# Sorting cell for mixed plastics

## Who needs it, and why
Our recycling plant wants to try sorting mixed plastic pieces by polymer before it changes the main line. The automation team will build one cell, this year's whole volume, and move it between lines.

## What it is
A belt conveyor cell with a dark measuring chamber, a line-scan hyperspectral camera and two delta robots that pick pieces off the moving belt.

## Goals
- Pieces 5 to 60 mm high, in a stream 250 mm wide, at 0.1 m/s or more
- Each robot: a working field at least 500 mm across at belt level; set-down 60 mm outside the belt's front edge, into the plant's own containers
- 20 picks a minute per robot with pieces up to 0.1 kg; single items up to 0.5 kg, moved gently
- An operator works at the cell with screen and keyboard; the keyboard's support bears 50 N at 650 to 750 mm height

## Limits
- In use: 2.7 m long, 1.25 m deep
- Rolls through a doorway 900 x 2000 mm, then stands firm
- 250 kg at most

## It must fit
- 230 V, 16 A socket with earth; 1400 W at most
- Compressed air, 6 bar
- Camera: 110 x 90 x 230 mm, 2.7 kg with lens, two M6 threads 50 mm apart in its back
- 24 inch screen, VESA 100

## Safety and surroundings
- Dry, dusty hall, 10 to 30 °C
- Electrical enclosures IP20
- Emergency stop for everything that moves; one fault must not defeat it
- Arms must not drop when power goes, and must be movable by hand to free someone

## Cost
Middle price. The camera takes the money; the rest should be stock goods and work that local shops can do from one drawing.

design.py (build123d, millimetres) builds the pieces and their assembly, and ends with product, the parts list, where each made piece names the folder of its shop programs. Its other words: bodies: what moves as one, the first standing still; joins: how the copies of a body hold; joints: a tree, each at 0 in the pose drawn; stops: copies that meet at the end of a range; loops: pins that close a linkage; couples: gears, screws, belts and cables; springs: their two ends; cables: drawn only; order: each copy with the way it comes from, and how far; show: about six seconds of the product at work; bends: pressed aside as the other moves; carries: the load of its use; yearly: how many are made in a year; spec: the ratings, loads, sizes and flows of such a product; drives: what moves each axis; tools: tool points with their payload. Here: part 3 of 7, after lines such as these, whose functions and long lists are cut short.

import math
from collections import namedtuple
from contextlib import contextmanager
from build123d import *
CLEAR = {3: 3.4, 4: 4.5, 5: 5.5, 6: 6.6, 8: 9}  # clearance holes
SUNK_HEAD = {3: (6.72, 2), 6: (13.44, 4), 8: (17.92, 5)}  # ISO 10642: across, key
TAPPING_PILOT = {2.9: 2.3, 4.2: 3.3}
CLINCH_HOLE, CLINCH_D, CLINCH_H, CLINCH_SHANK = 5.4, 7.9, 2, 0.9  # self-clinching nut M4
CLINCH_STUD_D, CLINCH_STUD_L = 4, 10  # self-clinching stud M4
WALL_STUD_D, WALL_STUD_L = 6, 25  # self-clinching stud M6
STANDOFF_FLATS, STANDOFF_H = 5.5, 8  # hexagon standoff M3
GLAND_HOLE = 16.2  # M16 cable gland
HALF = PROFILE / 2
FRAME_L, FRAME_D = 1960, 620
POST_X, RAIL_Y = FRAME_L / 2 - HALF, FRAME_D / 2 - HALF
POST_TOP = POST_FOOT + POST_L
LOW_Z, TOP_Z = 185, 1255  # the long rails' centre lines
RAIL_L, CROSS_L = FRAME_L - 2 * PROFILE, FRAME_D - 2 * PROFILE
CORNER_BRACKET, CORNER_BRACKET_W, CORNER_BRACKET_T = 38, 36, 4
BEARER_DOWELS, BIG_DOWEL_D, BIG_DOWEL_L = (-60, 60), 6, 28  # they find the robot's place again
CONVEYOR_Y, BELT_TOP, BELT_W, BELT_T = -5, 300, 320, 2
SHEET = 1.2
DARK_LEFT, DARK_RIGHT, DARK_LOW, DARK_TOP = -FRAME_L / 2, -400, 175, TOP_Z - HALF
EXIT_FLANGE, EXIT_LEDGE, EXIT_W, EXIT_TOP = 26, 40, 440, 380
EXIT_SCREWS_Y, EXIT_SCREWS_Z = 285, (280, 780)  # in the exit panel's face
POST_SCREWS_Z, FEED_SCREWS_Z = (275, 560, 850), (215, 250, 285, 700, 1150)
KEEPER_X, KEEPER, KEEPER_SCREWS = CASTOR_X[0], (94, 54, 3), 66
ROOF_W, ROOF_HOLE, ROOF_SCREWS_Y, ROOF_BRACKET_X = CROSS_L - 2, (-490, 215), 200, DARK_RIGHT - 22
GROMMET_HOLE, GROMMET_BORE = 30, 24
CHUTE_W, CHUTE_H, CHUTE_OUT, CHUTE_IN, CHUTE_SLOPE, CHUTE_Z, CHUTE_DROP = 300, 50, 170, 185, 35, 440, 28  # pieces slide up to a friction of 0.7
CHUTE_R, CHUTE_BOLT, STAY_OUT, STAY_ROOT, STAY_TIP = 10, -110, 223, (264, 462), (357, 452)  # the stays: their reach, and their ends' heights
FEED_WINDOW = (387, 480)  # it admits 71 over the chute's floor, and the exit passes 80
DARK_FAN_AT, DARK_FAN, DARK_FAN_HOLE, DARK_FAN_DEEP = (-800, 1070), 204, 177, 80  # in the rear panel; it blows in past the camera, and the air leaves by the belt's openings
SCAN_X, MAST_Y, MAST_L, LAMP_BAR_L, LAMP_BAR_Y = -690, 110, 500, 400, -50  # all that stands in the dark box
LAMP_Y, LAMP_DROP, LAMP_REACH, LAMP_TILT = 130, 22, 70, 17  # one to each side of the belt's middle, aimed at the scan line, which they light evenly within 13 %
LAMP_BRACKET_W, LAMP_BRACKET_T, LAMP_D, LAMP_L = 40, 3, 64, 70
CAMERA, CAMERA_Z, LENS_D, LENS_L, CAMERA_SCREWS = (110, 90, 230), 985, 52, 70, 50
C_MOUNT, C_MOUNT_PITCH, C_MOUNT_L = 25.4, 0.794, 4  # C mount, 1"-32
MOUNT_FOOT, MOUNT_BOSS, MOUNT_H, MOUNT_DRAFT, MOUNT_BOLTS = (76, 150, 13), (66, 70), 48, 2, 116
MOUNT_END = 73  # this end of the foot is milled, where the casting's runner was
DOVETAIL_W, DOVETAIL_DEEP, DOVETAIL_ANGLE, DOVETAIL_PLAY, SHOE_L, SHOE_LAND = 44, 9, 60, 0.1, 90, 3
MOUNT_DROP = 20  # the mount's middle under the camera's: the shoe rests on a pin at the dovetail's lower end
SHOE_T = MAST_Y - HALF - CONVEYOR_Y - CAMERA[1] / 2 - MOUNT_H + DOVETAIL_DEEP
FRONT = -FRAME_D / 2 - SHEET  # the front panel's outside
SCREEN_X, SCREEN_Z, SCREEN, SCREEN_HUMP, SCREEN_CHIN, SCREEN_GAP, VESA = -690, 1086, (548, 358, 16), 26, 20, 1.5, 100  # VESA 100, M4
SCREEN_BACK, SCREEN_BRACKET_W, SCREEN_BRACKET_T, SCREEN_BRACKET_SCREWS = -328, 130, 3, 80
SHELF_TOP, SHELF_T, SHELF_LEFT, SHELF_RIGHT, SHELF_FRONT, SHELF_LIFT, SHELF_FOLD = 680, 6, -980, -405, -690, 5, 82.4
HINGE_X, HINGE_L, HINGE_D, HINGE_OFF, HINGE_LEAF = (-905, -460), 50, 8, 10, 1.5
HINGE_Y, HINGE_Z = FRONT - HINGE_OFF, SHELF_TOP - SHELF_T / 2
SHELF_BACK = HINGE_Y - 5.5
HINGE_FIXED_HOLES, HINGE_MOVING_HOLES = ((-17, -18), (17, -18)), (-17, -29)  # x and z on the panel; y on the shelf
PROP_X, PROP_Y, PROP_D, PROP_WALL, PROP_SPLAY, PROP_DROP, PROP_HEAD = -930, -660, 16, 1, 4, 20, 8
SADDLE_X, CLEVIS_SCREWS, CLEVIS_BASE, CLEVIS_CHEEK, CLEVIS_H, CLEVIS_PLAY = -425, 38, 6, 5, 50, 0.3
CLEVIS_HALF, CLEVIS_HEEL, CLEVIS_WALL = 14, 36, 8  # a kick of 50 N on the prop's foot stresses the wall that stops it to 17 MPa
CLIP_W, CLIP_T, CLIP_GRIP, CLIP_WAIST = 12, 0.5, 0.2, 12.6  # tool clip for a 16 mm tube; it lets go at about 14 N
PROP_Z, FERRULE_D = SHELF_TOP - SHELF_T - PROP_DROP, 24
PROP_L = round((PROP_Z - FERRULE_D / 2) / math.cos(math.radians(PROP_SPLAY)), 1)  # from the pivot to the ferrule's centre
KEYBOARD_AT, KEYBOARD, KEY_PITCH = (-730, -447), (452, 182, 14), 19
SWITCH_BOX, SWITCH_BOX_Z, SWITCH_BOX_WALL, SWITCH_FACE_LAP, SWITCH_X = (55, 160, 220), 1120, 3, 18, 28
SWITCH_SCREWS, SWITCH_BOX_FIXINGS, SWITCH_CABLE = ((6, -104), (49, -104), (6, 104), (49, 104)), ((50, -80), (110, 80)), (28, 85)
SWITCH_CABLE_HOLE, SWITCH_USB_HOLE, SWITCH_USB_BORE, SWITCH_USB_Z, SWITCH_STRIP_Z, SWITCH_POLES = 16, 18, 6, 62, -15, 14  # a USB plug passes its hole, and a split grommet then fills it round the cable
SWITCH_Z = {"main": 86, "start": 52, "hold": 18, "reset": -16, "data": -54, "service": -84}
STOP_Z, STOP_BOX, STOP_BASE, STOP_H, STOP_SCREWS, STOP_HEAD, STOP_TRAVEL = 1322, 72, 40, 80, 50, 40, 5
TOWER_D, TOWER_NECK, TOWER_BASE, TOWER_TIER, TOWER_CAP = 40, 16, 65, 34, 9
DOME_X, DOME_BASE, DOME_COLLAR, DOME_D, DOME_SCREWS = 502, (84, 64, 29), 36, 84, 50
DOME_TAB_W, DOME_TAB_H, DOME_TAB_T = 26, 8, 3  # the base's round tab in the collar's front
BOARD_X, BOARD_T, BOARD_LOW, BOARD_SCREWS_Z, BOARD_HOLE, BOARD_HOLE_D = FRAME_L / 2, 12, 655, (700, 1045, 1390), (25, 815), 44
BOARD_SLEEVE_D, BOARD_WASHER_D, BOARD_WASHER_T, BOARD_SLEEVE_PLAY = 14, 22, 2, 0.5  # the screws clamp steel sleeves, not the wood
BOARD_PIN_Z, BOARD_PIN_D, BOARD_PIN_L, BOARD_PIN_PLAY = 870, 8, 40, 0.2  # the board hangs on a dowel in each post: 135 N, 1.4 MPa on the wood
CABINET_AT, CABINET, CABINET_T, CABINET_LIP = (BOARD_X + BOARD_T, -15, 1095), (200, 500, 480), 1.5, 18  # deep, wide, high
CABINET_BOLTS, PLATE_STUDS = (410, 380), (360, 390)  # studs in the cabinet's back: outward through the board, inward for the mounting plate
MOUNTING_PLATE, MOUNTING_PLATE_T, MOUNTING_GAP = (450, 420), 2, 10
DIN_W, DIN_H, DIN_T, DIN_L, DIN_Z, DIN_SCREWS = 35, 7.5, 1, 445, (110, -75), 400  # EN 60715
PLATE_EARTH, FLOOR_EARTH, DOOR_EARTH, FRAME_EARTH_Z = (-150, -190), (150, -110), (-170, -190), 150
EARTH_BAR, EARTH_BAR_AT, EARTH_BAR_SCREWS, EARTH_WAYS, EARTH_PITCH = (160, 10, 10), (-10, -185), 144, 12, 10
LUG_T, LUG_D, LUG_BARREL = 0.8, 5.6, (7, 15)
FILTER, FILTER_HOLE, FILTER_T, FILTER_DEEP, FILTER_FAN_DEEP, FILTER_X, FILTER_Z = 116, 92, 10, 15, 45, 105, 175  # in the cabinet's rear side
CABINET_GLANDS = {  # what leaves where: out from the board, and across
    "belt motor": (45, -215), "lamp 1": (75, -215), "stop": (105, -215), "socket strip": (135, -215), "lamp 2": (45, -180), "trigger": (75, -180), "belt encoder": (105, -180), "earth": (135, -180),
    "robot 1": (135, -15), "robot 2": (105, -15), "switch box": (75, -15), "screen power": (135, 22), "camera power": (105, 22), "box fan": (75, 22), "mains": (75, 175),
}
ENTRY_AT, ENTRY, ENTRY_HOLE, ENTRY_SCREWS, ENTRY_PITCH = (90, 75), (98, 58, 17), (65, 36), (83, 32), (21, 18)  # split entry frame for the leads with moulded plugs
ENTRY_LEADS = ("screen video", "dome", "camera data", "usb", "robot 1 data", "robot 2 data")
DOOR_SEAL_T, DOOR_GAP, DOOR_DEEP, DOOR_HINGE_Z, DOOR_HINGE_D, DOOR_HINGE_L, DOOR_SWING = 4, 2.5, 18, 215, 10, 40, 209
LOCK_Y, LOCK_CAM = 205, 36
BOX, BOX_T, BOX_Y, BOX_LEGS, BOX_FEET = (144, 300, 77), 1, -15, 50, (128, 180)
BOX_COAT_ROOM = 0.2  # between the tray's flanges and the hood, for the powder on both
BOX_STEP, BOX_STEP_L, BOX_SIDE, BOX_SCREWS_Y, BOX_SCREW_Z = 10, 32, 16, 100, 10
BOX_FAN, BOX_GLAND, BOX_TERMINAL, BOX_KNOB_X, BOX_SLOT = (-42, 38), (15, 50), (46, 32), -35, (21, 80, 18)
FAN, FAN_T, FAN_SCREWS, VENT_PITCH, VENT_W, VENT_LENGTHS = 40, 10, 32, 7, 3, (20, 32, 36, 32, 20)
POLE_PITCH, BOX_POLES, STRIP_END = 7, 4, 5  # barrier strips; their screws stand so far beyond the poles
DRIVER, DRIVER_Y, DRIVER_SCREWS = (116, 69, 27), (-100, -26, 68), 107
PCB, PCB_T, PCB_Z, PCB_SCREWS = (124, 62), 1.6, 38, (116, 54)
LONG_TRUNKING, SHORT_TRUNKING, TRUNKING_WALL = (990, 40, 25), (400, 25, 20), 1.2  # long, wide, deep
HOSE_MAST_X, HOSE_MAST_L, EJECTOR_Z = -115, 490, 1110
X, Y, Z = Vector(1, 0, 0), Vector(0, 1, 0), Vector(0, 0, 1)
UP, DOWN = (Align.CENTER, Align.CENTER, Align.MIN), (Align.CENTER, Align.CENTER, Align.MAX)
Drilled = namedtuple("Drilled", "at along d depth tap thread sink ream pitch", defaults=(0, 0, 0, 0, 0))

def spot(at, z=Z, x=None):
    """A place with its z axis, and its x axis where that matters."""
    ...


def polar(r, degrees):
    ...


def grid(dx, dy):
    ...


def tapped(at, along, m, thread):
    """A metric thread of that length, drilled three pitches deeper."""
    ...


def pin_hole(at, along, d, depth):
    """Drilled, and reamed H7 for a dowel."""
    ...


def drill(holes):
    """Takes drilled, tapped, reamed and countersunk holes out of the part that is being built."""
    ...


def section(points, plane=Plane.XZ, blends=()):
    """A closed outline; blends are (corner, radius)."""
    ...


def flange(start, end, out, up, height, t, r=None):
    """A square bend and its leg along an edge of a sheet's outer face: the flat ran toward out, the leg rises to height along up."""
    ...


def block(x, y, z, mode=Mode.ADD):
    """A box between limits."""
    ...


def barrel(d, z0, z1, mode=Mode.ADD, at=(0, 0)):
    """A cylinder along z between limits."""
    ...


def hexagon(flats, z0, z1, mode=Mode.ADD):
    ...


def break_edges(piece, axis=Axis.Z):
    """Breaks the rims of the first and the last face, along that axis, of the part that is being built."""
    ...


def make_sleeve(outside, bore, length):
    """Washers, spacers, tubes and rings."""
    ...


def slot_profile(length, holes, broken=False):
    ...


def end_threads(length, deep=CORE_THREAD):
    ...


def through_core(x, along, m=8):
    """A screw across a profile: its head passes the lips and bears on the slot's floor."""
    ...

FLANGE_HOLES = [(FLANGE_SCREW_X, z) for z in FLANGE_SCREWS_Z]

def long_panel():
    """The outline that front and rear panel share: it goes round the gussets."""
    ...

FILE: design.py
def make_rear_panel(broken=True):
    with BuildPart() as panel:
        extrude(long_panel(), amount=SHEET, dir=Z)
        with Locations(DARK_FAN_AT):
            Box(DARK_FAN_HOLE, DARK_FAN_HOLE, 4 * SHEET, mode=Mode.SUBTRACT)
        if broken:
            break_edges(panel)
    return panel.part


def make_panel_keeper():
    with BuildPart() as keeper:
        with BuildSketch():
            with Locations((0, 10 - KEEPER[1] / 2)):
                RectangleRounded(*KEEPER[:2], 3)
            with GridLocations(KEEPER_SCREWS, 1, 2, 1):
                Circle(CLEAR[6] / 2, mode=Mode.SUBTRACT)
        extrude(amount=KEEPER[2])
    return keeper.part


SWITCH_FIXINGS = [(FRONT + y, SWITCH_BOX_Z + z) for y, z in SWITCH_BOX_FIXINGS]
EXIT_SCREWS = [(side * EXIT_SCREWS_Y, z) for side in (-1, 1) for z in EXIT_SCREWS_Z]
ROOF_BOLTS = [(ROOF_BRACKET_X, side * (CROSS_L / 2 - HALF)) for side in (-1, 1)]


def make_exit_panel():
    """Its outside is x = 0; y and z are the frame's."""
    t, wide, low, top = SHEET, FRAME_D / 2 - 2 * SHEET, LOW_Z + HALF, DARK_TOP - 2 * SHEET
    with BuildPart() as panel:
        block((-t, 0), (-wide, wide), (low, top))
        block((-t, 0), (CONVEYOR_Y - EXIT_W / 2, CONVEYOR_Y + EXIT_W / 2), (low, EXIT_TOP), Mode.SUBTRACT)
        for side in (-1, 1):
            add(flange((0, side * wide, low), (0, side * wide, top), Y * side, -X, EXIT_FLANGE, t))
        add(flange((0, -ROOF_W / 2, top), (0, ROOF_W / 2, top), Z, -X, EXIT_LEDGE, t))
        with Locations(*[spot((x - DARK_RIGHT, 0, z), Y) for x, z in FLANGE_HOLES]):
            Cylinder(CLINCH_HOLE / 2, FRAME_D, mode=Mode.SUBTRACT)
        with Locations(*[spot((0, *p), X) for p in SWITCH_FIXINGS]):
            Cylinder(CLEAR[4] / 2, 4 * t, mode=Mode.SUBTRACT)
        with Locations(*[spot((0, *p), X) for p in EXIT_SCREWS]):
            Cylinder(CLINCH_HOLE / 2, 4 * t, mode=Mode.SUBTRACT)
        for x, y in ROOF_BOLTS:
            barrel(CLEAR[6], top, DARK_TOP, Mode.SUBTRACT, (x - DARK_RIGHT, y))
    return panel.part


FEED_HOLES = [(side * RAIL_Y, z) for side in (-1, 1) for z in FEED_SCREWS_Z]
CHUTE_BOLTS_Y = [CONVEYOR_Y + side * (CHUTE_W / 2 + SHEET + HALF) for side in (-1, 1)]


def make_feed_panel(broken=True):
    """Seen from inside: x is the frame's y."""
    with BuildPart() as panel:
        with BuildSketch():
            with Locations((0, (LOW_Z - HALF + DARK_TOP) / 2)):
                RectangleRounded(FRAME_D, DARK_TOP - LOW_Z + HALF, 2)
            with Locations((CONVEYOR_Y, sum(FEED_WINDOW) / 2)):
                RectangleRounded(CHUTE_W + 4, FEED_WINDOW[1] - FEED_WINDOW[0], 2, mode=Mode.SUBTRACT)
            with Locations(*FEED_HOLES, *[(y, CHUTE_Z) for y in CHUTE_BOLTS_Y]):
                Circle(CLEAR[6] / 2, mode=Mode.SUBTRACT)
        extrude(amount=SHEET)
        if broken:
            break_edges(panel)
    return panel.part


def make_roof(broken=True):
    with BuildPart() as roof:
        with BuildSketch():
            with Locations(((DARK_LEFT + DARK_RIGHT) / 2, 0)):
                RectangleRounded(DARK_RIGHT - DARK_LEFT, ROOF_W, 2)
            with Locations(*ROOF_BOLTS, (SCAN_X, -ROOF_SCREWS_Y), (SCAN_X, ROOF_SCREWS_Y)):
                Circle(CLEAR[6] / 2, mode=Mode.SUBTRACT)
            with Locations(ROOF_HOLE):
                Circle(GROMMET_HOLE / 2, mode=Mode.SUBTRACT)
        extrude(amount=SHEET)
        if broken:
            break_edges(roof)
    return roof.part


def make_grommet(hole=GROMMET_HOLE, inside=GROMMET_BORE, wall=SHEET):
    """The split one's slit is drawn closed."""
    r, bore = hole / 2, inside / 2
    with BuildPart() as grommet:
        revolve(section([(bore, -3), (r, -3), (r + 1.2, 0), (r, 0), (r, wall), (r + 3, wall), (r + 3, wall + 3), (bore, wall + 3)]), Axis.Z)
    return grommet.part


def make_feed_chute(broken=True):
    """Its bolts' axis is y; it falls toward +x."""
    wide = CHUTE_W / 2 - 2 * SHEET
    with BuildPart() as chute:
        block((-CHUTE_OUT, CHUTE_IN), (-wide, wide), (-CHUTE_DROP, SHEET - CHUTE_DROP))
        for side in (-1, 1):
            add(flange((-CHUTE_OUT, side * wide, -CHUTE_DROP), (CHUTE_IN, side * wide, -CHUTE_DROP), Y * side, Z, CHUTE_H, SHEET))
        fillet(chute.edges().filter_by(Axis.Y).group_by(Axis.Z)[-1], CHUTE_R)
        with Locations(spot((0, 0, 0), Y), spot((CHUTE_BOLT, 0, 0), Y)):
            Cylinder(CLEAR[6] / 2, CHUTE_W, mode=Mode.SUBTRACT)
        if broken:
            break_edges(chute, Axis.X)  # the break runs on round the corners and along the sides' tops
    return chute.part


STAY_BOLTS = [(u - HALF, CHUTE_Z + v) for u, v in ((0, 0), polar(CHUTE_BOLT, -CHUTE_SLOPE))]


def make_chute_stay(broken=True):
    """Its edge x = 0 bears on the feed panel."""
    outline = [(0, STAY_ROOT[0]), (0, STAY_ROOT[1]), (STAY_BOLTS[1][0], STAY_BOLTS[1][1] + HALF), (-STAY_OUT, STAY_TIP[1]), (-STAY_OUT, STAY_TIP[0])]
    with BuildPart() as stay:
        extrude(section(outline, Plane.XY, [(p, CHUTE_R) for p in outline[2:]]), amount=SHEET / 2, both=True)
        with Locations(*STAY_BOLTS):
            Hole(CLEAR[6] / 2)
        if broken:
            break_edges(stay)
    return stay.part


def make_corner_bracket():
    """Legs along +y and +z, with slots 20 from the corner."""
    leg, w, t = CORNER_BRACKET, CORNER_BRACKET_W / 2, CORNER_BRACKET_T
    with BuildPart() as bracket:
        extrude(section([(0, 0), (leg, 0), (leg, t), (t, leg), (0, leg)], Plane.YZ), amount=w, both=True)
        block((3 - w, w - 3), (t, leg), (t, leg), Mode.SUBTRACT)
        for plane in (Plane.XY, Plane.XZ.offset(-t)):
            with BuildSketch(plane), Locations((0, HALF)):
                SlotCenterToCenter(4, CLEAR[6], rotation=90)
            extrude(amount=t, mode=Mode.SUBTRACT)
    return bracket.part


# ---------------------------------------------------------------- optics
CAMERA_BEARER_HOLES = [*through_core(-RAIL_Y, Z, 6), *through_core(RAIL_Y, Z, 6), *through_core(MAST_Y, -Z)]
MAST_HOLES, HOSE_MAST_HOLES = end_threads(MAST_L)[1:], end_threads(HOSE_MAST_L)[1:]
DOVETAIL_LEAN = 1 / math.tan(math.radians(DOVETAIL_ANGLE))
SHOE_HALF = DOVETAIL_W / 2 - DOVETAIL_PLAY - SHOE_LAND * DOVETAIL_LEAN
SHOE_SIDE = [(SHOE_HALF, 0), (SHOE_HALF, SHOE_LAND), (SHOE_HALF - (SHOE_T - SHOE_LAND) * DOVETAIL_LEAN, SHOE_T)]
SHOE_SECTION = SHOE_SIDE + [(-x, z) for x, z in reversed(SHOE_SIDE)]
SHOE_HOLES = [Drilled((0, y, 0), (0, 0, 1), CLEAR[6], SHOE_T + 1, sink=SUNK_HEAD[6][0]) for y in (-CAMERA_SCREWS / 2, CAMERA_SCREWS / 2)]
MOUNT_FLOOR = MOUNT_H - DOVETAIL_DEEP
LEVER_Z = MOUNT_FLOOR + 3.5
MOUNT_HOLES = [tapped((MOUNT_BOSS[0] / 2, 0, LEVER_Z), (-1, 0, 0), 6, MOUNT_BOSS[0] / 2 - SHOE_HALF + 3)]
MOUNT_PIN_Y, MOUNT_PIN_DEEP = MOUNT_DROP - SHOE_L / 2 - BIG_DOWEL_D / 2, 21
MOUNT_HOLES += [pin_hole((0, MOUNT_PIN_Y, MOUNT_FLOOR), (0, 0, -1), BIG_DOWEL_D, MOUNT_PIN_DEEP + 1)]
MOUNT_SPOT_D, MOUNT_SPOT = 16, 2
LAMP_SEAT = Pos(0, LAMP_DROP, 0) * Rot(-90 - LAMP_TILT, 0, 0) * Pos(0, -LAMP_REACH, 0)  # on its bracket


def make_camera_bearer():
    return slot_profile(FRAME_D, CAMERA_BEARER_HOLES)


def make_camera_mast():
    return slot_profile(MAST_L, MAST_HOLES)


def make_lamp_bar():
    return slot_profile(LAMP_BAR_L, [])


def make_hose_mast(broken=True):
    return slot_profile(HOSE_MAST_L, HOSE_MAST_HOLES, broken)


def mount_casting(stock=0):
    """The camera mount as cast, with so much stock under its foot and on its boss."""
    slope = math.tan(math.radians(MOUNT_DRAFT))
    with BuildPart() as casting:
        for (wide, long, *_), start, end in ((MOUNT_FOOT, 0, MOUNT_FOOT[2]), (MOUNT_BOSS, MOUNT_FOOT[2], MOUNT_H + stock)):
            low = start - stock * (start == 0)
            with BuildSketch(Plane.XY.offset(low)):
                RectangleRounded(wide + 2 * slope * (start - low), long + 2 * slope * (start - low), 10 + slope * (start - low))
            extrude(amount=end - low, taper=MOUNT_DRAFT)
        ledge = casting.faces().filter_by(Plane.XY).sort_by(Axis.Z)[1]
        fillet(ledge.inner_wires()[0].edges(), 3)
        fillet(casting.faces().filter_by(Plane.XY).sort_by(Axis.Z)[1].outer_wire().edges(), 1.5)
    return casting.part


def make_camera_mount():
    with BuildPart() as mount:
        add(mount_casting())
        block((-MOUNT_FOOT[0], MOUNT_FOOT[0]), (MOUNT_END, MOUNT_FOOT[1]), (0, MOUNT_H), Mode.SUBTRACT)
        neck = DOVETAIL_W / 2 - DOVETAIL_DEEP * DOVETAIL_LEAN
        extrude(section([(-DOVETAIL_W / 2, MOUNT_FLOOR), (DOVETAIL_W / 2, MOUNT_FLOOR), (neck, MOUNT_H), (-neck, MOUNT_H)]), amount=MOUNT_BOSS[1], both=True, mode=Mode.SUBTRACT)
        for y in (-MOUNT_BOLTS / 2, MOUNT_BOLTS / 2):
            barrel(CLEAR[6], 0, MOUNT_FOOT[2], Mode.SUBTRACT, (0, y))
            barrel(MOUNT_SPOT_D, MOUNT_FOOT[2] - MOUNT_SPOT, MOUNT_H, Mode.SUBTRACT, (0, y))
        drill(MOUNT_HOLES)
    return mount.part


def make_camera_shoe():
    with BuildPart() as shoe:
        extrude(section(SHOE_SECTION), amount=SHOE_L / 2, both=True)
        drill(SHOE_HOLES)
    return shoe.part


def make_clamping_lever():
    with BuildPart() as lever:
        barrel(6, -20, 0)
        barrel(10, 0, 5)
        barrel(14, 5, 25)
        extrude(section([(0, 15), (44, 26), (44, 33), (0, 25)]), amount=4, both=True)
    return lever.part


def make_camera():
    """It looks down -z; its back is +y."""
    with BuildPart() as camera:
        Box(*CAMERA)
        fillet(camera.edges().filter_by(Axis.Z), 8)
        with Locations(*[(side * CAMERA[0] / 2, 0, 20) for side in (-1, 1)]), GridLocations(1, 10, 1, 7):
            Box(10, 4, 150, mode=Mode.SUBTRACT)  # cooling fins
        with Locations(*[spot((0, CAMERA[1] / 2, z), Y) for z in (-CAMERA_SCREWS / 2, CAMERA_SCREWS / 2)]):
            barrel(6, -12, 0, Mode.SUBTRACT)
        for x in (-20, 20):
            barrel(14, 0, CAMERA[2] / 2 + 10, at=(x, 0))  # data and power sockets
        barrel(C_MOUNT, -CAMERA[2] / 2, C_MOUNT_L + 2 - CAMERA[2] / 2, Mode.SUBTRACT)
    return camera.part


def make_lens():
    with BuildPart() as lens:
        barrel(C_MOUNT, 0, C_MOUNT_L)
        barrel(LENS_D - 10, -LENS_L, 0)
        barrel(LENS_D, -LENS_L, -30)
        barrel(LENS_D - 8, -LENS_L, 5 - LENS_L, Mode.SUBTRACT)
    return lens.part


def make_lamp_bracket():
    """It swings across the belt about its screw, z; +y points down, and its bend aims the lamp back at the scan line."""
    t, w = LAMP_BRACKET_T, LAMP_BRACKET_W / 2
    knee = [(LAMP_DROP, 0), (LAMP_DROP - t * math.tan(math.radians(90 - LAMP_TILT) / 2), t)]
    tip = [tuple((LAMP_SEAT * Pos(0, -w, z)).position)[1:] for z in (0, -t)]
    with BuildPart() as bracket:
        extrude(section([(-15, 0), knee[0], *tip, knee[1], (-15, t)], Plane.YZ, [(knee[0], 2 * t), (knee[1], t)]), amount=w, both=True)
        barrel(CLEAR[6], 0, t, Mode.SUBTRACT)
        with Locations(LAMP_SEAT):
            barrel(GLAND_HOLE, -t, 0, Mode.SUBTRACT)
    return bracket.part


def make_lamp_housing():
    with BuildPart() as lamp:
        revolve(section([(3, -12), (8, -12), (8, 0), (18, 0), (LAMP_D / 2, 35), (LAMP_D / 2, LAMP_L), (26, LAMP_L), (26, LAMP_L - 8), (10, 25), (3, 25)]), Axis.Z)
    return lamp.part


def make_halogen_bulb():
    with BuildPart() as bulb:
        revolve(section([(0, 25), (10, 25), (26, LAMP_L - 8), (26, LAMP_L - 4), (0, LAMP_L - 4)]), Axis.Z)
    return bulb.part

# ================================================================ operator's station
def make_screen_bracket():
    """It lies on the rail's top, z = 0, and hangs down in front; y is the frame's."""
    t, w, drop = SCREEN_BRACKET_T, SCREEN_BRACKET_W / 2, TOP_Z + HALF - SCREEN_Z
    with BuildPart() as bracket:
        block((-w, w), (SCREEN_BACK + 2 * t, 2 - CROSS_L / 2 - 4), (0, t))
        add(flange((-w, SCREEN_BACK + 2 * t, t), (w, SCREEN_BACK + 2 * t, t), -Y, -Z, drop + VESA / 2 + 18, t))
        with Locations((0, -RAIL_Y)), GridLocations(SCREEN_BRACKET_SCREWS, 1, 2, 1):
            Hole(CLEAR[6] / 2)
        with Locations(spot((0, SCREEN_BACK, -drop), Y, X)), GridLocations(VESA, VESA, 2, 2):
            barrel(CLEAR[4], 0, t, Mode.SUBTRACT)
    return bracket.part


SCREEN_FACE = SCREEN_HUMP + SCREEN[2]
SCREEN_PICTURE = (SCREEN[0] - 8, SCREEN[1] - SCREEN_CHIN - 4)


def make_screen():
    """Its back is z = 0, its face +z."""
    with BuildPart() as screen:
        with BuildSketch(Plane.XY.offset(SCREEN_HUMP)):
            RectangleRounded(*SCREEN[:2], 3)
        extrude(amount=SCREEN[2])
        with BuildSketch(Plane.XY.offset(SCREEN_HUMP)):
            RectangleRounded(SCREEN[0] - 140, SCREEN[1] - 90, 40)
        extrude(amount=-SCREEN_HUMP, taper=35)
        with Locations((0, SCREEN_CHIN / 2 - 2, SCREEN_FACE)):
            Box(SCREEN_PICTURE[0] + 2 * SCREEN_GAP, SCREEN_PICTURE[1] + 2 * SCREEN_GAP, 3, align=DOWN, mode=Mode.SUBTRACT)
        with Locations((SCREEN[0] / 2 - 70, SCREEN_CHIN / 2 - SCREEN[1] / 2, SCREEN_FACE)), GridLocations(20, 1, 5, 1):
            Box(9, 3, 1.6)  # menu keys
        for p in grid(VESA, VESA):
            barrel(4, 0, 10, Mode.SUBTRACT, p)
    return screen.part


def make_screen_glass():
    with BuildPart() as glass:
        with Locations((0, SCREEN_CHIN / 2 - 2, SCREEN_FACE - 3)):
            Box(*SCREEN_PICTURE, 2, align=UP)
    return glass.part


SHELF_HINGE_HOLES = [(x, HINGE_Y + y) for x in HINGE_X for y in HINGE_MOVING_HOLES]
SHELF_HOLES = [(x, PROP_Y + side * CLEVIS_SCREWS / 2) for x in (PROP_X, SADDLE_X) for side in (-1, 1)]


def make_shelf():
    with BuildPart() as shelf:
        with BuildSketch():
            with Locations(((SHELF_LEFT + SHELF_RIGHT) / 2, (SHELF_FRONT + SHELF_BACK) / 2)):
                RectangleRounded(SHELF_RIGHT - SHELF_LEFT, SHELF_BACK - SHELF_FRONT, 4)
            with Locations(*SHELF_HOLES, *SHELF_HINGE_HOLES):
                Circle(CLEAR[4] / 2, mode=Mode.SUBTRACT)
        extrude(amount=-SHELF_T)
    return shelf.part


def make_hinge_fixed_leaf():
    """The pin lies along x; the panel is at +y."""
    with BuildPart() as leaf:
        block((-HINGE_L / 2, HINGE_L / 2), (HINGE_OFF - HINGE_LEAF, HINGE_OFF), (-28, 4))
        for side in (-1, 1):
            block((side * 15, side * HINGE_L / 2), (0, HINGE_OFF), (2, 4))
            block((side * 15, side * HINGE_L / 2), (-9, HINGE_OFF), (3.8, 6))  # the shelf lifts against this lug
            with Locations(spot((0, 0, 0), X * side)):
                barrel(HINGE_D, 15, HINGE_L / 2)
                barrel(4, 0, 15)
        with Locations(*[spot((x, HINGE_OFF, z), Y) for x, z in HINGE_FIXED_HOLES]):
            Cylinder(CLEAR[4] / 2, 5, mode=Mode.SUBTRACT)
    return leaf.part


def make_hinge_moving_leaf():
    with BuildPart() as leaf:
        block((-12, 12), (-36, 0), (-SHELF_T / 2 - HINGE_LEAF, -SHELF_T / 2))
        with Locations(spot((0, 0, 0), X)):
            Cylinder(HINGE_D / 2, 29.8)
            Cylinder(2.05, 30, mode=Mode.SUBTRACT)
        with Locations(*[(0, y) for y in HINGE_MOVING_HOLES]):
            Hole(CLEAR[4] / 2)
    return leaf.part


def clevis_base(heel):
    """A foot under the shelf, z = 0, that reaches so far toward -x."""
    with BuildPart() as foot:
        with BuildSketch():
            with Locations(((CLEVIS_HALF - heel) / 2, 0)):
                RectangleRounded(CLEVIS_HALF + heel, CLEVIS_SCREWS + 14, 4)
            with GridLocations(1, CLEVIS_SCREWS, 1, 2):
                Circle(CLEAR[4] / 2, mode=Mode.SUBTRACT)
        extrude(amount=-CLEVIS_BASE)
    return foot.part


def make_prop_clevis():
    gap, back = PROP_D + 2 * CLEVIS_PLAY, PROP_D / 2 + CLEVIS_WALL + 2
    side = [(CLEVIS_HALF, -CLEVIS_BASE), (CLEVIS_HALF, -PROP_DROP - 8), (-4, -CLEVIS_H), (-back, -CLEVIS_H), (-CLEVIS_HEEL, -CLEVIS_BASE)]
    with BuildPart() as clevis:
        add(clevis_base(CLEVIS_HEEL))
        extrude(section(side), amount=gap / 2 + CLEVIS_CHEEK, both=True)
        with Locations(Pos(0, 0, -PROP_DROP) * Rot(0, PROP_SPLAY, 0)):  # the prop leans on the back wall, past upright
            block((-PROP_D / 2, CLEVIS_H), (-gap / 2, gap / 2), (-CLEVIS_H, PROP_DROP - CLEVIS_BASE), Mode.SUBTRACT)
        with Locations(spot((0, 0, -PROP_DROP), Y)):
            Cylinder(math.hypot(PROP_D / 2, PROP_HEAD) + 0.5, gap, mode=Mode.SUBTRACT)  # room for the prop's head
            Cylinder(CLEAR[4] / 2 - 0.1, 2 * gap, mode=Mode.SUBTRACT)
    return clevis.part


def make_prop_saddle():
    """Two cradles stop the folded prop; the clip lies between them."""
    gap = PROP_D + CLEVIS_PLAY
    with BuildPart() as saddle:
        add(clevis_base(CLEVIS_HALF))
        for side in (-1, 1):
            ends = (side * (CLIP_W / 2 + 0.3), side * CLEVIS_HALF)
            block(ends, (-gap / 2 - CLEVIS_CHEEK, gap / 2 + CLEVIS_CHEEK), (-PROP_DROP - 8, 0))
            block(ends, (-gap / 2, gap / 2), (-PROP_DROP - 8, PROP_D / 2 - PROP_DROP), Mode.SUBTRACT)
        Hole(TAPPING_PILOT[2.9] / 2)
    return saddle.part


def make_prop_clip():
    """Its back lies on z = 0; the tube that it grips runs along x, below."""
    r, middle = PROP_D / 2 - CLIP_GRIP + CLIP_T / 2, CLEVIS_BASE - PROP_DROP
    waist = (CLIP_WAIST + CLIP_T) / 2
    reach = math.sqrt(r**2 - waist**2)
    with BuildPart() as clip:
        with BuildSketch(Plane.YZ):
            with BuildLine():
                Polyline((0, -CLIP_T / 2), (waist, -CLIP_T / 2), (waist, middle + reach))
                ThreePointArc((waist, middle + reach), (r, middle), (waist, middle - reach))
                Line((waist, middle - reach), (waist + 3, middle - reach - 5))  # lead-in
                offset(amount=CLIP_T / 2, side=Side.BOTH, kind=Kind.ARC)
            make_face()
            mirror(about=Plane.YZ)
        extrude(amount=CLIP_W / 2, both=True)
        Hole(CLEAR[3] / 2 - 0.1)
    return clip.part


PROP_HOLES = [Drilled((0, -PROP_D / 2, 0), (0, 1, 0), 4.2, PROP_D + 1)]


def make_prop():
    with BuildPart() as prop:
        barrel(PROP_D, PROP_HEAD, 4 - PROP_L)
        Hole(PROP_D / 2 - PROP_WALL)
        drill(PROP_HOLES)
    return prop.part


def make_ferrule():
    with BuildPart() as ferrule:
        Sphere(FERRULE_D / 2)
        barrel(FERRULE_D, 0, 22)
        barrel(PROP_D - 0.5, 4, 22, Mode.SUBTRACT)
    return ferrule.part


def make_keyboard():
    wide, deep, high = KEYBOARD
    left, front = 14 - wide / 2, 30 - deep / 2
    keys = [(k, row, 1) for row in (1, 2, 3, 4) for k in range(15)] + [(k + 0.5 * (k > 0) + 0.5 * (k > 4) + 0.5 * (k > 8), 5.5, 1) for k in range(13)]
    keys += [(k, 0, 1) for k in (0, 1, 2, 3, 11, 12, 13, 14)] + [(7, 0, 7)]
    keys += [(15.3 + k, row, 1) for k in range(3) for row in (0, 3, 4, 5.5)] + [(16.3, 1, 1)] + [(18.6 + k, row, 1) for k in range(4) for row in range(5)]
    with BuildPart() as keyboard:
        with BuildSketch():
            RectangleRounded(wide, deep, 6)
        extrude(amount=high)
        chamfer(keyboard.edges().group_by(Axis.Z)[-1], 2)
        with BuildSketch(Plane.XY.offset(high)):
            for span in (1, 7):
                with Locations(*[(left + (k + 0.35) * KEY_PITCH, front + row * (KEY_PITCH + 3)) for k, row, size in keys if size == span]):
                    Rectangle(span * KEY_PITCH - 4, KEY_PITCH - 2)
        extrude(amount=5)
    return keyboard.part


def strip_screws(poles):
    return [way * (poles * POLE_PITCH / 2 + STRIP_END) for way in (-1, 1)]


def pole(k, poles):
    """How far a pole lies above its strip's middle; the first is the highest."""
    return ((poles - 1) / 2 - k) * POLE_PITCH


SWITCH_STRIP_SCREWS = [SWITCH_STRIP_Z + z for z in strip_screws(SWITCH_POLES)]


def make_switch_box():
    """Open at y = 0; the side x = 0 lies on the exit panel."""
    wide, deep, high = SWITCH_BOX
    t = SWITCH_BOX_WALL
    with BuildPart() as box:
        block((0, wide), (0, deep), (-high / 2, high / 2))
        fillet(box.edges().filter_by(Axis.Y).group_by(Axis.X)[-1], 3)
        block((t, wide - t), (0, deep - t), (t - high / 2, high / 2 - t), Mode.SUBTRACT)
        with Locations(*[spot((x, 0, z), Y) for x, z in SWITCH_SCREWS]):
            Box(7, 7, 16, align=UP)
            barrel(TAPPING_PILOT[2.9], 0, 12, Mode.SUBTRACT)
        with Locations(*[spot((0, *p), X) for p in SWITCH_BOX_FIXINGS]):
            barrel(11, 0, 12)
            barrel(TAPPING_PILOT[4.2], 0, 12, Mode.SUBTRACT)
        with Locations(spot((SWITCH_CABLE[0], deep, SWITCH_CABLE[1]), Y)):
            Cylinder(SWITCH_CABLE_HOLE / 2, 4 * t, mode=Mode.SUBTRACT)
        with Locations(spot((SWITCH_CABLE[0], deep, SWITCH_USB_Z), Y)):
            Cylinder(SWITCH_USB_HOLE / 2, 4 * t, mode=Mode.SUBTRACT)
        with Locations(*[spot((wide / 2, deep, z), Y) for z in SWITCH_STRIP_SCREWS]):
            Cylinder(CLEAR[3] / 2, 4 * t, mode=Mode.SUBTRACT)
    return box.part


def make_switch_face(broken=True):
    with BuildPart() as face:
        with BuildSketch():
            with Locations(((SWITCH_BOX[0] - SWITCH_FACE_LAP) / 2, 0)):
                RectangleRounded(SWITCH_BOX[0] + SWITCH_FACE_LAP, SWITCH_BOX[2], 3)
            with Locations(*SWITCH_SCREWS):
                Circle(CLEAR[3] / 2 - 0.1, mode=Mode.SUBTRACT)
            with Locations(*[(SWITCH_X, z) for z in SWITCH_Z.values()]):
                Circle(GLAND_HOLE / 2, mode=Mode.SUBTRACT)
        extrude(amount=SHEET)
        if broken:
            break_edges(face)
    return face.part


PANEL_BARREL = 14  # panel units have an M16 x 1.5 barrel behind z = 0


def make_push_button():
    with BuildPart() as button:
        barrel(16, -PANEL_BARREL, 0)
        revolve(section([(0, 0), (10, 0), (10, 1), (8, 3), (6.5, 3), (6.5, 1.5), (6, 1.5), (6, 4.5), (0, 5)]), Axis.Z)
    return button.part


def make_guarded_switch():
    with BuildPart() as switch:
        barrel(16, -PANEL_BARREL, 0)
        extrude(section([(-16, 0), (24, 0), (24, 12), (2, 26), (-16, 26)], Plane.YZ), amount=10, both=True)
        fillet(switch.edges().filter_by(lambda e: e.center().Z > 1), 2.5)
    return switch.part


def make_twin_socket():
    with BuildPart() as socket:
        barrel(16, -PANEL_BARREL, 0)
        with BuildSketch():
            RectangleRounded(40, 22, 3)
        extrude(amount=8)
        with Locations((0, 0, 8)), GridLocations(18, 1, 2, 1):
            Box(13, 6, 6, align=DOWN, mode=Mode.SUBTRACT)
    return socket.part


def make_stop_base():
    with BuildPart() as base:
        with BuildSketch():
            RectangleRounded(STOP_BOX, STOP_BOX, 7)
        extrude(amount=STOP_BASE)
        block((3 - STOP_BOX / 2 + 2, STOP_BOX / 2 - 5), (3 - STOP_BOX / 2, STOP_BOX / 2 - 3), (3, STOP_BASE), Mode.SUBTRACT)
        with GridLocations(1, STOP_SCREWS, 1, 2):
            Hole(CLEAR[4] / 2)
        with Locations(spot((0, -STOP_BOX / 2, 17), -Y)):  # cable entry
            barrel(18, 0, 20)
            barrel(9, -4, 20, Mode.SUBTRACT)
    return base.part


def make_stop_lid():
    with BuildPart() as lid:
        with BuildSketch(Plane.XY.offset(STOP_BASE)):
            RectangleRounded(STOP_BOX, STOP_BOX, 7)
        extrude(amount=STOP_H - STOP_BASE)
        fillet(lid.edges().group_by(Axis.Z)[-1], 3)
        block((5 - STOP_BOX / 2, STOP_BOX / 2 - 5), (3 - STOP_BOX / 2, STOP_BOX / 2 - 3), (STOP_BASE, STOP_H - 3), Mode.SUBTRACT)
        block((-15, 15), (-10, 10), (10, STOP_H - 3))  # two contact blocks
        barrel(29, STOP_H, STOP_H + 11)
        barrel(22.1, STOP_H, STOP_H + 11, Mode.SUBTRACT)
    return lid.part


def make_stop_disc():
    return make_sleeve(STOP_BOX - 7, 29, 1)


def make_stop_head():
    with BuildPart() as head:
        barrel(22, STOP_H + STOP_TRAVEL, STOP_H + 16)
        barrel(STOP_HEAD, STOP_H + 16, STOP_H + 32)
        fillet(head.edges().group_by(Axis.Z)[-1], 7)
    return head.part


def make_tower_base():
    with BuildPart() as base:
        barrel(8, -25, 0)
        barrel(TOWER_D - 10, 0, TOWER_NECK)
        barrel(TOWER_D, TOWER_NECK, TOWER_NECK + TOWER_BASE)
    return base.part


def make_tower_tier():
    with BuildPart() as tier:
        barrel(TOWER_D, 0, TOWER_TIER)
        chamfer(tier.edges().filter_by(GeomType.CIRCLE), 0.5)
    return tier.part


def make_tower_cap():
    with BuildPart() as cap:
        barrel(TOWER_D, 0, TOWER_CAP)
        fillet(cap.edges().group_by(Axis.Z)[-1], 2)
    return cap.part


def dome_tab():
    """On z = 0, flush with the front."""
    with BuildPart() as tab:
        with BuildSketch(Plane.XZ.offset(DOME_BASE[1] / 2)):
            with BuildLine():
                ThreePointArc((-DOME_TAB_W / 2, 0), (0, DOME_TAB_H), (DOME_TAB_W / 2, 0))
                Line((DOME_TAB_W / 2, 0), (-DOME_TAB_W / 2, 0))
            make_face()
        extrude(amount=DOME_TAB_T, dir=Y)
    return tab.part


def make_dome_base():
    with BuildPart() as base:
        with BuildSketch():
            RectangleRounded(*DOME_BASE[:2], 4)
        extrude(amount=DOME_BASE[2])
        block((-36, 36), (-26, 26), (3, DOME_BASE[2]), Mode.SUBTRACT)
        with Locations((0, 0, DOME_BASE[2])):
            add(dome_tab())
        with GridLocations(DOME_SCREWS, 1, 2, 1):
            Hole(CLEAR[4] / 2)
        with Locations(spot((0, DOME_BASE[1] / 2, 14), Y)):
            Cylinder(4, 14, mode=Mode.SUBTRACT)
    return base.part


def make_dome_collar():
    with BuildPart() as collar:
        with BuildSketch():
            RectangleRounded(*DOME_BASE[:2], 4)
        extrude(amount=20)
        barrel(DOME_D - 10, 20, DOME_COLLAR)
        add(dome_tab(), mode=Mode.SUBTRACT)
    return collar.part


def make_dome():
    with BuildPart() as dome:
        Sphere(DOME_D / 2, arc_size1=0, align=UP)
        with Locations(spot((0, 0, 2), -Y, X)), PolarLocations(DOME_D / 2 - 11, 9, 20, 157.5):
            barrel(3.5, 24, 40, Mode.SUBTRACT)  # infrared lamps
    return dome.part


# ================================================================ backboard and cabinet; x out from the board, y across, z up
BOARD_SCREWS = [(side * RAIL_Y, z) for side in (-1, 1) for z in BOARD_SCREWS_Z]
BOARD_PINS = [(side * RAIL_Y, BOARD_PIN_Z) for side in (-1, 1)]
BOARD_BOLTS = [(CABINET_AT[1] + y, CABINET_AT[2] + z) for y, z in grid(*CABINET_BOLTS)]
DIN_NUTS = [(side * DIN_SCREWS / 2, z) for side in (-1, 1) for z in DIN_Z]
EARTH_BAR_NUTS = [(EARTH_BAR_AT[0] + side * EARTH_BAR_SCREWS / 2, EARTH_BAR_AT[1]) for side in (-1, 1)]
ENTRY_NUTS = [(ENTRY_AT[0] + x, ENTRY_AT[1] + y) for x, y in grid(*ENTRY_SCREWS)]
ENTRY_WAYS = [((k // 2 - 1) * ENTRY_PITCH[0], (k % 2 - 0.5) * ENTRY_PITCH[1]) for k in range(len(ENTRY_LEADS))]
FILTER_SEATS = [spot((FILTER_X, CABINET[1] / 2, way * FILTER_Z), Y, X) for way in (-1, 1)]
DOOR_FACE = CABINET[0] + DOOR_GAP + DOOR_DEEP


def make_backboard():
    with BuildPart() as board:
        with BuildSketch():
            with Locations((0, (BOARD_LOW + POST_TOP) / 2)):
                RectangleRounded(FRAME_D, POST_TOP - BOARD_LOW, 2)
            with Locations(*BOARD_SCREWS):
                Circle((BOARD_SLEEVE_D + BOARD_SLEEVE_PLAY) / 2, mode=Mode.SUBTRACT)
            with Locations(*BOARD_PINS):
                Circle((BOARD_PIN_D + BOARD_PIN_PLAY) / 2, mode=Mode.SUBTRACT)
            with Locations(*BOARD_BOLTS):
                Circle(CLEAR[6] / 2, mode=Mode.SUBTRACT)
            with Locations(BOARD_HOLE):
                Circle(BOARD_HOLE_D / 2, mode=Mode.SUBTRACT)
        extrude(amount=BOARD_T)
    return board.part


def make_cabinet_wrap(broken=True):
    (deep, wide, high), t = CABINET, CABINET_T
    with BuildPart() as wrap:
        block((0, t), (2 * t - wide / 2, wide / 2 - 2 * t), (-high / 2, high / 2))
        for side in (-1, 1):
            add(flange((0, side * (wide / 2 - 2 * t), -high / 2), (0, side * (wide / 2 - 2 * t), high / 2), Y * side, X, deep - 2 * t, t))
            add(flange((deep - 2 * t, side * wide / 2, -high / 2), (deep - 2 * t, side * wide / 2, high / 2), X, Y * -side, CABINET_LIP, t))
        with Locations(*[spot((0, *p), X) for p in grid(*CABINET_BOLTS) + grid(*PLATE_STUDS)]):
            Cylinder(WALL_STUD_D / 2, 4 * t, mode=Mode.SUBTRACT)
        with Locations(*FILTER_SEATS):
            Box(FILTER_HOLE, FILTER_HOLE, 4 * t, mode=Mode.SUBTRACT)
        if broken:
            break_edges(wrap)
    return wrap.part


def cabinet_end(holes):
    """A tray with its outside on z = 0 and its flanges toward +z."""
    (deep, wide, _), t = CABINET, CABINET_T
    back, front, side_y, lip_y = 3 * t, deep - 2 * t, wide / 2 - 3 * t, wide / 2 - CABINET_LIP - 0.5
    with BuildPart() as tray:
        block((back, front), (-side_y, side_y), (0, t))
        add(flange((back, -side_y, 0), (back, side_y, 0), -X, Z, CABINET_LIP, t))
        add(flange((front, -lip_y, 0), (front, lip_y, 0), X, Z, CABINET_LIP, t))
        for side in (-1, 1):
            add(flange((back, side * side_y, 0), (front, side * side_y, 0), Y * side, Z, CABINET_LIP, t))
        for d, p in holes:
            barrel(d, 0, t, Mode.SUBTRACT, p)
    return tray.part


def make_cabinet_top():
    return cabinet_end(())


def make_cabinet_floor():
    with BuildPart() as floor:
        add(cabinet_end([(CLINCH_STUD_D, FLOOR_EARTH), *[(CLINCH_HOLE, p) for p in ENTRY_NUTS], *[(GLAND_HOLE, p) for p in CABINET_GLANDS.values()]]))
        with Locations(ENTRY_AT):
            Box(*ENTRY_HOLE, 4 * CABINET_T, mode=Mode.SUBTRACT)
    return floor.part


def make_cable_entry():
    """It hangs under z = 0. Its two halves and their slit rubber inserts are drawn as one"""
    with BuildPart() as frame:
        with BuildSketch():
            RectangleRounded(*ENTRY[:2], 5)
            with GridLocations(*ENTRY_SCREWS, 2, 2):
                Circle(CLEAR[4] / 2, mode=Mode.SUBTRACT)
            with Locations(*ENTRY_WAYS):
                Circle(2.6, mode=Mode.SUBTRACT)
        extrude(amount=-ENTRY[2])
    return frame.part


def make_cabinet_door():
    """Its outside is x = 0."""
    t = CABINET_T
    y, z = CABINET[1] / 2 - 2 * t, CABINET[2] / 2 - 2 * t
    with BuildPart() as door:
        block((-t, 0), (-y, y), (-z, z))
        for side in (-1, 1):
            add(flange((0, side * y, -z), (0, side * y, z), Y * side, -X, DOOR_DEEP, t))
            add(flange((0, -y, side * z), (0, y, side * z), Z * side, -X, DOOR_DEEP, t))
        with Locations(spot((0, LOCK_Y, 0), X)):
            Cylinder(GLAND_HOLE / 2, 4 * t, mode=Mode.SUBTRACT)
        with Locations(spot((0, *DOOR_EARTH), X)):
            Cylinder(CLINCH_STUD_D / 2, 4 * t, mode=Mode.SUBTRACT)
    return door.part


def make_door_seal():
    with BuildPart() as seal:
        with BuildSketch():
            RectangleRounded(CABINET[1], CABINET[2], 2)
            RectangleRounded(CABINET[1] - 2 * CABINET_LIP + 4, CABINET[2] - 2 * CABINET_LIP + 4, 4, mode=Mode.SUBTRACT)
        extrude(amount=DOOR_SEAL_T)
    return seal.part


def make_door_hinge_pin():
    """The lower half; its rib lies on the cabinet's side, toward -x."""
    r = DOOR_HINGE_D / 2
    with BuildPart() as half:
        barrel(DOOR_HINGE_D, -DOOR_HINGE_L / 2, 0)
        fillet(half.edges().group_by(Axis.Z)[0], r - 1)
        block((-12, 0), (r - 3, r), (3 - DOOR_HINGE_L / 2, -0.5))
        barrel(5, 0, 14)
    return half.part


def make_door_hinge_eye():
    r = DOOR_HINGE_D / 2
    with BuildPart() as half:
        barrel(DOOR_HINGE_D, 0, DOOR_HINGE_L / 2)
        fillet(half.edges().group_by(Axis.Z)[-1], r - 1)
        block((0, 12), (r - 3, r), (0.5, DOOR_HINGE_L / 2 - 3))
        barrel(5.1, 0, 15, Mode.SUBTRACT)
    return half.part


LOCK_REACH = DOOR_DEEP + DOOR_GAP + CABINET_T  # from the door's outside to the cam


def make_lock_body():
    with BuildPart() as body:
        barrel(16, 0.2 - LOCK_REACH, 0)
        revolve(section([(0, 0), (12, 0), (10, 3), (0, 3)]), Axis.Z)
        Hole(5.05)
    return body.part


def make_lock_plug():
    with BuildPart() as plug:
        barrel(10, -LOCK_REACH, 2.5)
        with Locations((0, 0, -LOCK_REACH)):
            Box(6, 6, 1.9, align=DOWN)
        with Locations((0, 0, 2.5)):
            Box(2, 7, 8, align=DOWN, mode=Mode.SUBTRACT)  # keyway
        barrel(4, -LOCK_REACH - 2, 8 - LOCK_REACH, Mode.SUBTRACT)
    return plug.part


def make_lock_cam():
    with BuildPart() as cam:
        with BuildSketch(Plane.XY.offset(-LOCK_REACH)):
            with Locations((LOCK_CAM / 2 - 4, 0)):
                RectangleRounded(LOCK_CAM + 8, 16, 6)
            Rectangle(6.04, 6.04, mode=Mode.SUBTRACT)
        extrude(amount=-2)
    return cam.part


def make_mounting_plate():
    with BuildPart() as plate:
        with BuildSketch():
            RectangleRounded(*MOUNTING_PLATE, 4)
            with GridLocations(*PLATE_STUDS, 2, 2):
                Circle(CLEAR[6] / 2, mode=Mode.SUBTRACT)
            with Locations(*DIN_NUTS, *EARTH_BAR_NUTS):
                Circle(CLINCH_HOLE / 2, mode=Mode.SUBTRACT)
            with Locations(PLATE_EARTH):
                Circle(CLINCH_STUD_D / 2, mode=Mode.SUBTRACT)
        extrude(amount=MOUNTING_PLATE_T)
    return plate.part


def make_filter(face, hole, deep, wall):
    """It snaps into the wall from z > 0; the deep ones have a fan. Its mat is left out"""
    side = hole / 2 - 0.2
    with BuildPart() as unit:
        with BuildSketch():
            RectangleRounded(face, face, 4)
            with GridLocations(1, 10, 1, hole // 10 - 1):
                Rectangle(hole - 8, 6, mode=Mode.SUBTRACT)
        extrude(amount=FILTER_T)
        with BuildSketch():
            Rectangle(2 * side, 2 * side)
            Circle(side - 3, mode=Mode.SUBTRACT)
        extrude(amount=-deep)
        for way in (-1, 1):  # barbs
            extrude(section([(way * side, -wall), (way * (side + 0.7), -wall), (way * side, -wall - 4)]), amount=8, both=True)
        if deep > FILTER_DEEP:
            with BuildSketch(Plane.XY.offset(-deep)):
                Circle(16)
                with PolarLocations(side / 2 + 6, 7):
                    Rectangle(side - 14, 4)
            extrude(amount=20)
    return unit.part


def make_din_rail():
    side = [(13.5, 0), (13.5, DIN_H - DIN_T), (DIN_W / 2, DIN_H - DIN_T), (DIN_W / 2, DIN_H), (13.5 - DIN_T, DIN_H), (13.5 - DIN_T, DIN_T)]
    with BuildPart() as rail:
        extrude(section(side + [(-y, z) for y, z in reversed(side)], Plane.YZ), amount=DIN_L / 2, both=True)
        with GridLocations(DIN_SCREWS, 1, 2, 1):
            Hole(CLEAR[4] / 2)
    return rail.part


# what clips on the two rails, from the cabinet's front side: piece, and wide, high, deep
RAIL_UNITS = {
    "Isolator": (36, 85, 68), "Residual breaker": (36, 85, 68), "Drive breaker": (18, 85, 68), "Circuit breaker": (18, 85, 68),
    "Safety relay": (22.5, 100, 114), "Contactor": (45, 77, 86), "Lamp relay": (16, 80, 75),
    "Supply 24 V": (40, 125, 117), "Supply 12 V": (40, 125, 117), "Fuse row": (56, 70, 65), "Terminal row": (86, 100, 80), "Supply 48 V": (48, 125, 128),
    "Inverter": (68, 142, 130), "Computer": (70, 140, 110), "Encoder counter": (22.5, 100, 80), "Signal module": (22.5, 100, 80), "End clamp": (9.5, 50, 40),
}
RAIL_ROWS = (("Supply 24 V", "Supply 12 V", "Fuse row", "Lamp relay", "Safety relay", *["Contactor"] * 2, *["Circuit breaker"] * 2, "Drive breaker", "Residual breaker", "Isolator"),
             ("Terminal row", "Supply 48 V", "Supply 48 V", "Inverter", "Computer", "Encoder counter", "Signal module"))
HOT_UNITS, RAIL_GAPS = ("Supply 24 V", "Supply 12 V", "Supply 48 V", "Inverter", "Computer"), (0.5, 5, 15)  # the air between two neighbours of which none, one or both are hot


def make_rail_unit(piece):
    """It sits on the rail's top, z = 0, with a catch under each of the rail's edges."""
    wide, high, deep = RAIL_UNITS[piece]
    side = [(DIN_W / 2, 0), (DIN_W / 2, -DIN_T), (DIN_W / 2 - 0.6, -DIN_T), (DIN_W / 2 + 0.5, -4), (high / 2, -4), (high / 2, deep - 18), (high / 2 - 16, deep - 18), (high / 2 - 16, deep)]
    with BuildPart() as unit:
        extrude(section(side + [(-y, z) for y, z in reversed(side)], Plane.YZ), amount=wide / 2, both=True)
        with Locations((0, 0, deep - 18)), GridLocations(9, high - 16, min(int(wide // 9), 5), 2):
            Box(5, 5, 6, align=DOWN, mode=Mode.SUBTRACT)  # terminal screws
        with Locations((0, 0, deep)):
            Box(wide - 8, 12, 3, align=UP)  # lever or display
    return unit.part


def make_earth_bar():
    """The wires enter along y, each under a screw of its own."""
    with BuildPart() as bar:
        Box(*EARTH_BAR, align=UP)
        with GridLocations(EARTH_BAR_SCREWS, 1, 2, 1):
            Hole(CLEAR[4] / 2)
        with GridLocations(EARTH_PITCH, 1, EARTH_WAYS, 1):
            barrel(6, EARTH_BAR[2], EARTH_BAR[2] + 3)
            with Locations(spot((0, 0, EARTH_BAR[2] / 2), Y)):
                Cylinder(2.5, EARTH_BAR[1], mode=Mode.SUBTRACT)
    return bar.part


def make_earth_lug():
    """Its barrel opens toward +y."""
    start, end = LUG_BARREL
    with BuildPart() as lug:
        barrel(8, 0, LUG_T)
        block((-2, 2), (0, start + 1), (0, LUG_T))
        Hole(2.15)
        with Locations(spot((0, 0, LUG_D / 2), Y)):
            barrel(LUG_D, start, end)
            barrel(4, start + 2, end, Mode.SUBTRACT)
    return lug.part


def make_gland():
    with BuildPart() as gland:
        barrel(16, -8, 0)
        hexagon(19, 0, 3.5)
        barrel(15, 3.5, 5.5)
        revolve(section([(0, 5.5), (10.6, 5.5), (10.6, 19), (7.6, 25), (0, 25)]), Axis.Z)
        Hole(5)
    return gland.part


def make_socket_strip():
    """It hangs from its cord at the origin; the sockets face -x."""
    with BuildPart() as strip:
        block((-20, 20), (-25, 25), (-135, 0))
        fillet(strip.edges(), 7)
        with Locations(*[spot((-20, 0, -27 - 41 * k), X) for k in range(3)]):
            barrel(38, 0, 17, Mode.SUBTRACT)
            with GridLocations(19, 1, 2, 1):
                barrel(5, 0, 30, Mode.SUBTRACT)
    return strip.part


def make_mains_plug():
    with BuildPart() as plug:
        revolve(section([(0, 0), (6, 0), (9, -22), (19, -32), (19, -52), (0, -52)], blends=[((19, -32), 8)]), Axis.Z)
        for x in (-9.5, 9.5):
            barrel(4.8, -71, -52, at=(x, 0))
    return plug.part


def trunking_outline(size):
    """The section of a mini trunking with its lid shut, and of its room; v rises from the adhesive back."""
    _, wide, deep = size
    t = TRUNKING_WALL
    side = [(wide / 2, 0), (wide / 2, deep - 6), (wide / 2 - 0.5, deep - 6), (wide / 2 - 0.5, deep - 5), (wide / 2, deep - 5), (wide / 2, deep - 1), (wide / 2 - 1, deep)]
    room = [(wide / 2 - t - 0.5, t), (wide / 2 - t - 0.5, deep - t)]
    return [half + [(-u, v) for u, v in reversed(half)] for half in (side, room)]


def trunking(size):
    outside, room = trunking_outline(size)
    with BuildPart() as duct:
        extrude(section(outside, Plane.YZ), amount=size[0] / 2, both=True)
        extrude(section(room, Plane.YZ), amount=size[0] / 2, both=True, mode=Mode.SUBTRACT)
    return duct.part


def make_long_trunking():
    return trunking(LONG_TRUNKING)


def make_short_trunking():
    return trunking(SHORT_TRUNKING)


# ================================================================ drive box; its floor's underside is z = 0, its front -y
BOX_HALF_W, BOX_HALF_L = BOX[0] / 2 - BOX_T - BOX_COAT_ROOM, BOX[1] / 2
BOX_FOOT_HOLES = [(x, y - BOX_Y) for x, y in grid(*BOX_FEET)]
DRIVER_HOLES = [(side * DRIVER_SCREWS / 2, y) for y in DRIVER_Y for side in (-1, 1)]
FAN_HOLES = [(BOX_FAN[0] + way * FAN_SCREWS / 2, BOX_FAN[1] - way * FAN_SCREWS / 2) for way in (-1, 1)]
TERMINAL_HOLES = [(BOX_TERMINAL[0], BOX_TERMINAL[1] + z) for z in strip_screws(BOX_POLES)]
PCB_HOLES = [(x, PCB_Z + z) for x, z in grid(*PCB_SCREWS)]
KNOB_AT = (BOX_KNOB_X, BOX_HALF_L - BOX_STEP_L / 2 - 1)


def make_drive_box():
    t = BOX_T
    x, y, rear = BOX_HALF_W - 2 * t, BOX_HALF_L - 2 * t, BOX[2] + BOX_STEP
    with BuildPart() as box:
        block((-x, x), (-y, y), (0, t))
        for side in (-1, 1):
            add(flange((side * x, -y, 0), (side * x, y, 0), X * side, Z, BOX_SIDE, t))
        add(flange((-x, -y, 0), (x, -y, 0), -Y, Z, BOX[2] - t, t))
        add(flange((-x, y, 0), (x, y, 0), Y, Z, rear - 2 * t, t))
        add(flange((-x, BOX_HALF_L, rear - 2 * t), (x, BOX_HALF_L, rear - 2 * t), Z, -Y, BOX_STEP_L, t))
        with BuildSketch():
            with Locations(*BOX_FOOT_HOLES):
                Circle(CLEAR[4] / 2)
            with Locations(*DRIVER_HOLES):
                Circle(CLINCH_HOLE / 2)
            with Locations((0, BOX_SLOT[0])):
                SlotOverall(*BOX_SLOT[1:])
        extrude(amount=t, mode=Mode.SUBTRACT)
        with BuildSketch(Plane.XZ.offset(BOX_HALF_L)):  # front
            for k, long in enumerate(VENT_LENGTHS):
                with Locations((BOX_FAN[0] + (k - 2) * VENT_PITCH, BOX_FAN[1])):
                    SlotOverall(long, VENT_W, rotation=90)
            with Locations(BOX_GLAND):
                Circle(GLAND_HOLE / 2)
            with Locations(*FAN_HOLES, *TERMINAL_HOLES):
                Circle(CLEAR[3] / 2 - 0.1)
        extrude(amount=-t, mode=Mode.SUBTRACT)
        with BuildSketch(Plane.XZ.offset(-BOX_HALF_L)), Locations(*PCB_HOLES):
            Circle(CLEAR[3] / 2)
        extrude(amount=t, mode=Mode.SUBTRACT)
        barrel(GLAND_HOLE, rear - t, rear, Mode.SUBTRACT, KNOB_AT)
        with Locations(*[spot((0, side * BOX_SCREWS_Y, BOX_SCREW_Z), X) for side in (-1, 1)]):
            Cylinder(TAPPING_PILOT[2.9] / 2, BOX[0], mode=Mode.SUBTRACT)
    return box.part


def make_drive_box_hood():
    t, x, end = BOX_T, BOX[0] / 2 - 2 * BOX_T, BOX_HALF_L - BOX_STEP_L - 0.5
    with BuildPart() as hood:
        block((-x, x), (-BOX_HALF_L, end), (BOX[2] - t, BOX[2]))
        for side in (-1, 1):
            add(flange((side * x, -BOX_HALF_L, BOX[2]), (side * x, end, BOX[2]), X * side, -Z, BOX[2], t))
            block((side * (x + t), side * (x + 2 * t)), (end, BOX_HALF_L), (0, BOX[2] - 6 * t))
            block((side * (x + t), side * (x + 2 * t)), (end + t, BOX_HALF_L), (BOX[2] - 6 * t, BOX[2] + BOX_STEP))  # up to the tray's ledge; a slit frees it from the bend
        with Locations(*[spot((0, side * BOX_SCREWS_Y, BOX_SCREW_Z), X) for side in (-1, 1)]):
            Cylinder(CLEAR[3] / 2, BOX[0], mode=Mode.SUBTRACT)
    return hood.part


def make_slot_grommet():
    _, long, wide = BOX_SLOT
    with BuildPart() as grommet:
        for over, start, end, mode in ((1, -2, 0, Mode.ADD), (0, 0, BOX_T, Mode.ADD), (2, BOX_T, BOX_T + 2, Mode.ADD), (-2, -2, BOX_T + 2, Mode.SUBTRACT)):
            with BuildSketch(Plane.XY.offset(start)):
                SlotOverall(long + 2 * over, wide + 2 * over)
            extrude(amount=end - start, mode=mode)
    return grommet.part


def make_box_leg():
    with BuildPart() as leg:
        hexagon(7, 0, BOX_LEGS)
        barrel(4, -8, 0)
        barrel(4, BOX_LEGS - 10, BOX_LEGS, Mode.SUBTRACT)
    return leg.part


def make_board_standoff():
    with BuildPart() as standoff:
        hexagon(STANDOFF_FLATS, 0, STANDOFF_H)
        Hole(1.5)
    return standoff.part


def make_stepper_driver():
    wide, long, high = DRIVER
    with BuildPart() as driver:
        Box(wide, long, 3, align=UP)
        Box(wide - 20, long - 26, high, align=UP)
        with Locations((0, long / 2 - 7, 3)), GridLocations(32, 1, 3, 1):
            Box(28, 12, 14, align=UP)  # plugs for supply and motor, encoder, step and direction
        with GridLocations(DRIVER_SCREWS, 1, 2, 1):
            Hole(CLEAR[4] / 2)
    return driver.part


def make_motion_board():
    with BuildPart() as board:
        with BuildSketch():
            Rectangle(*PCB)
            with GridLocations(*PCB_SCREWS, 2, 2):
                Circle(1.6, mode=Mode.SUBTRACT)
        extrude(amount=PCB_T)
    return board.part


def make_fan():
    with BuildPart() as fan:
        with BuildSketch():
            RectangleRounded(FAN, FAN, 3)
            Circle(FAN / 2 - 1.5, mode=Mode.SUBTRACT)
            Circle(10)
            with PolarLocations(14.5, 7):
                Rectangle(10, 3, rotation=20)
            with GridLocations(FAN_SCREWS, FAN_SCREWS, 2, 2):
                Circle(TAPPING_PILOT[2.9] / 2, mode=Mode.SUBTRACT)
        extrude(amount=FAN_T)
    return fan.part


def make_terminal_strip(poles):
    with BuildPart() as strip:
        Box(16, poles * POLE_PITCH + 4 * STRIP_END, 11, align=UP)
        with Locations(*[(0, y) for y in strip_screws(poles)]):
            Hole(TAPPING_PILOT[2.9] / 2)
        with Locations((0, 0, 11)), GridLocations(1, POLE_PITCH, 1, poles):
            Box(13, 5, 4, align=DOWN, mode=Mode.SUBTRACT)
    return strip.part


def make_power_knob():
    with BuildPart() as knob:
        barrel(16, -PANEL_BARREL, 0)
        barrel(20, 0, 11)
        chamfer(knob.edges().group_by(Axis.Z)[-1], 1)
    return knob.part
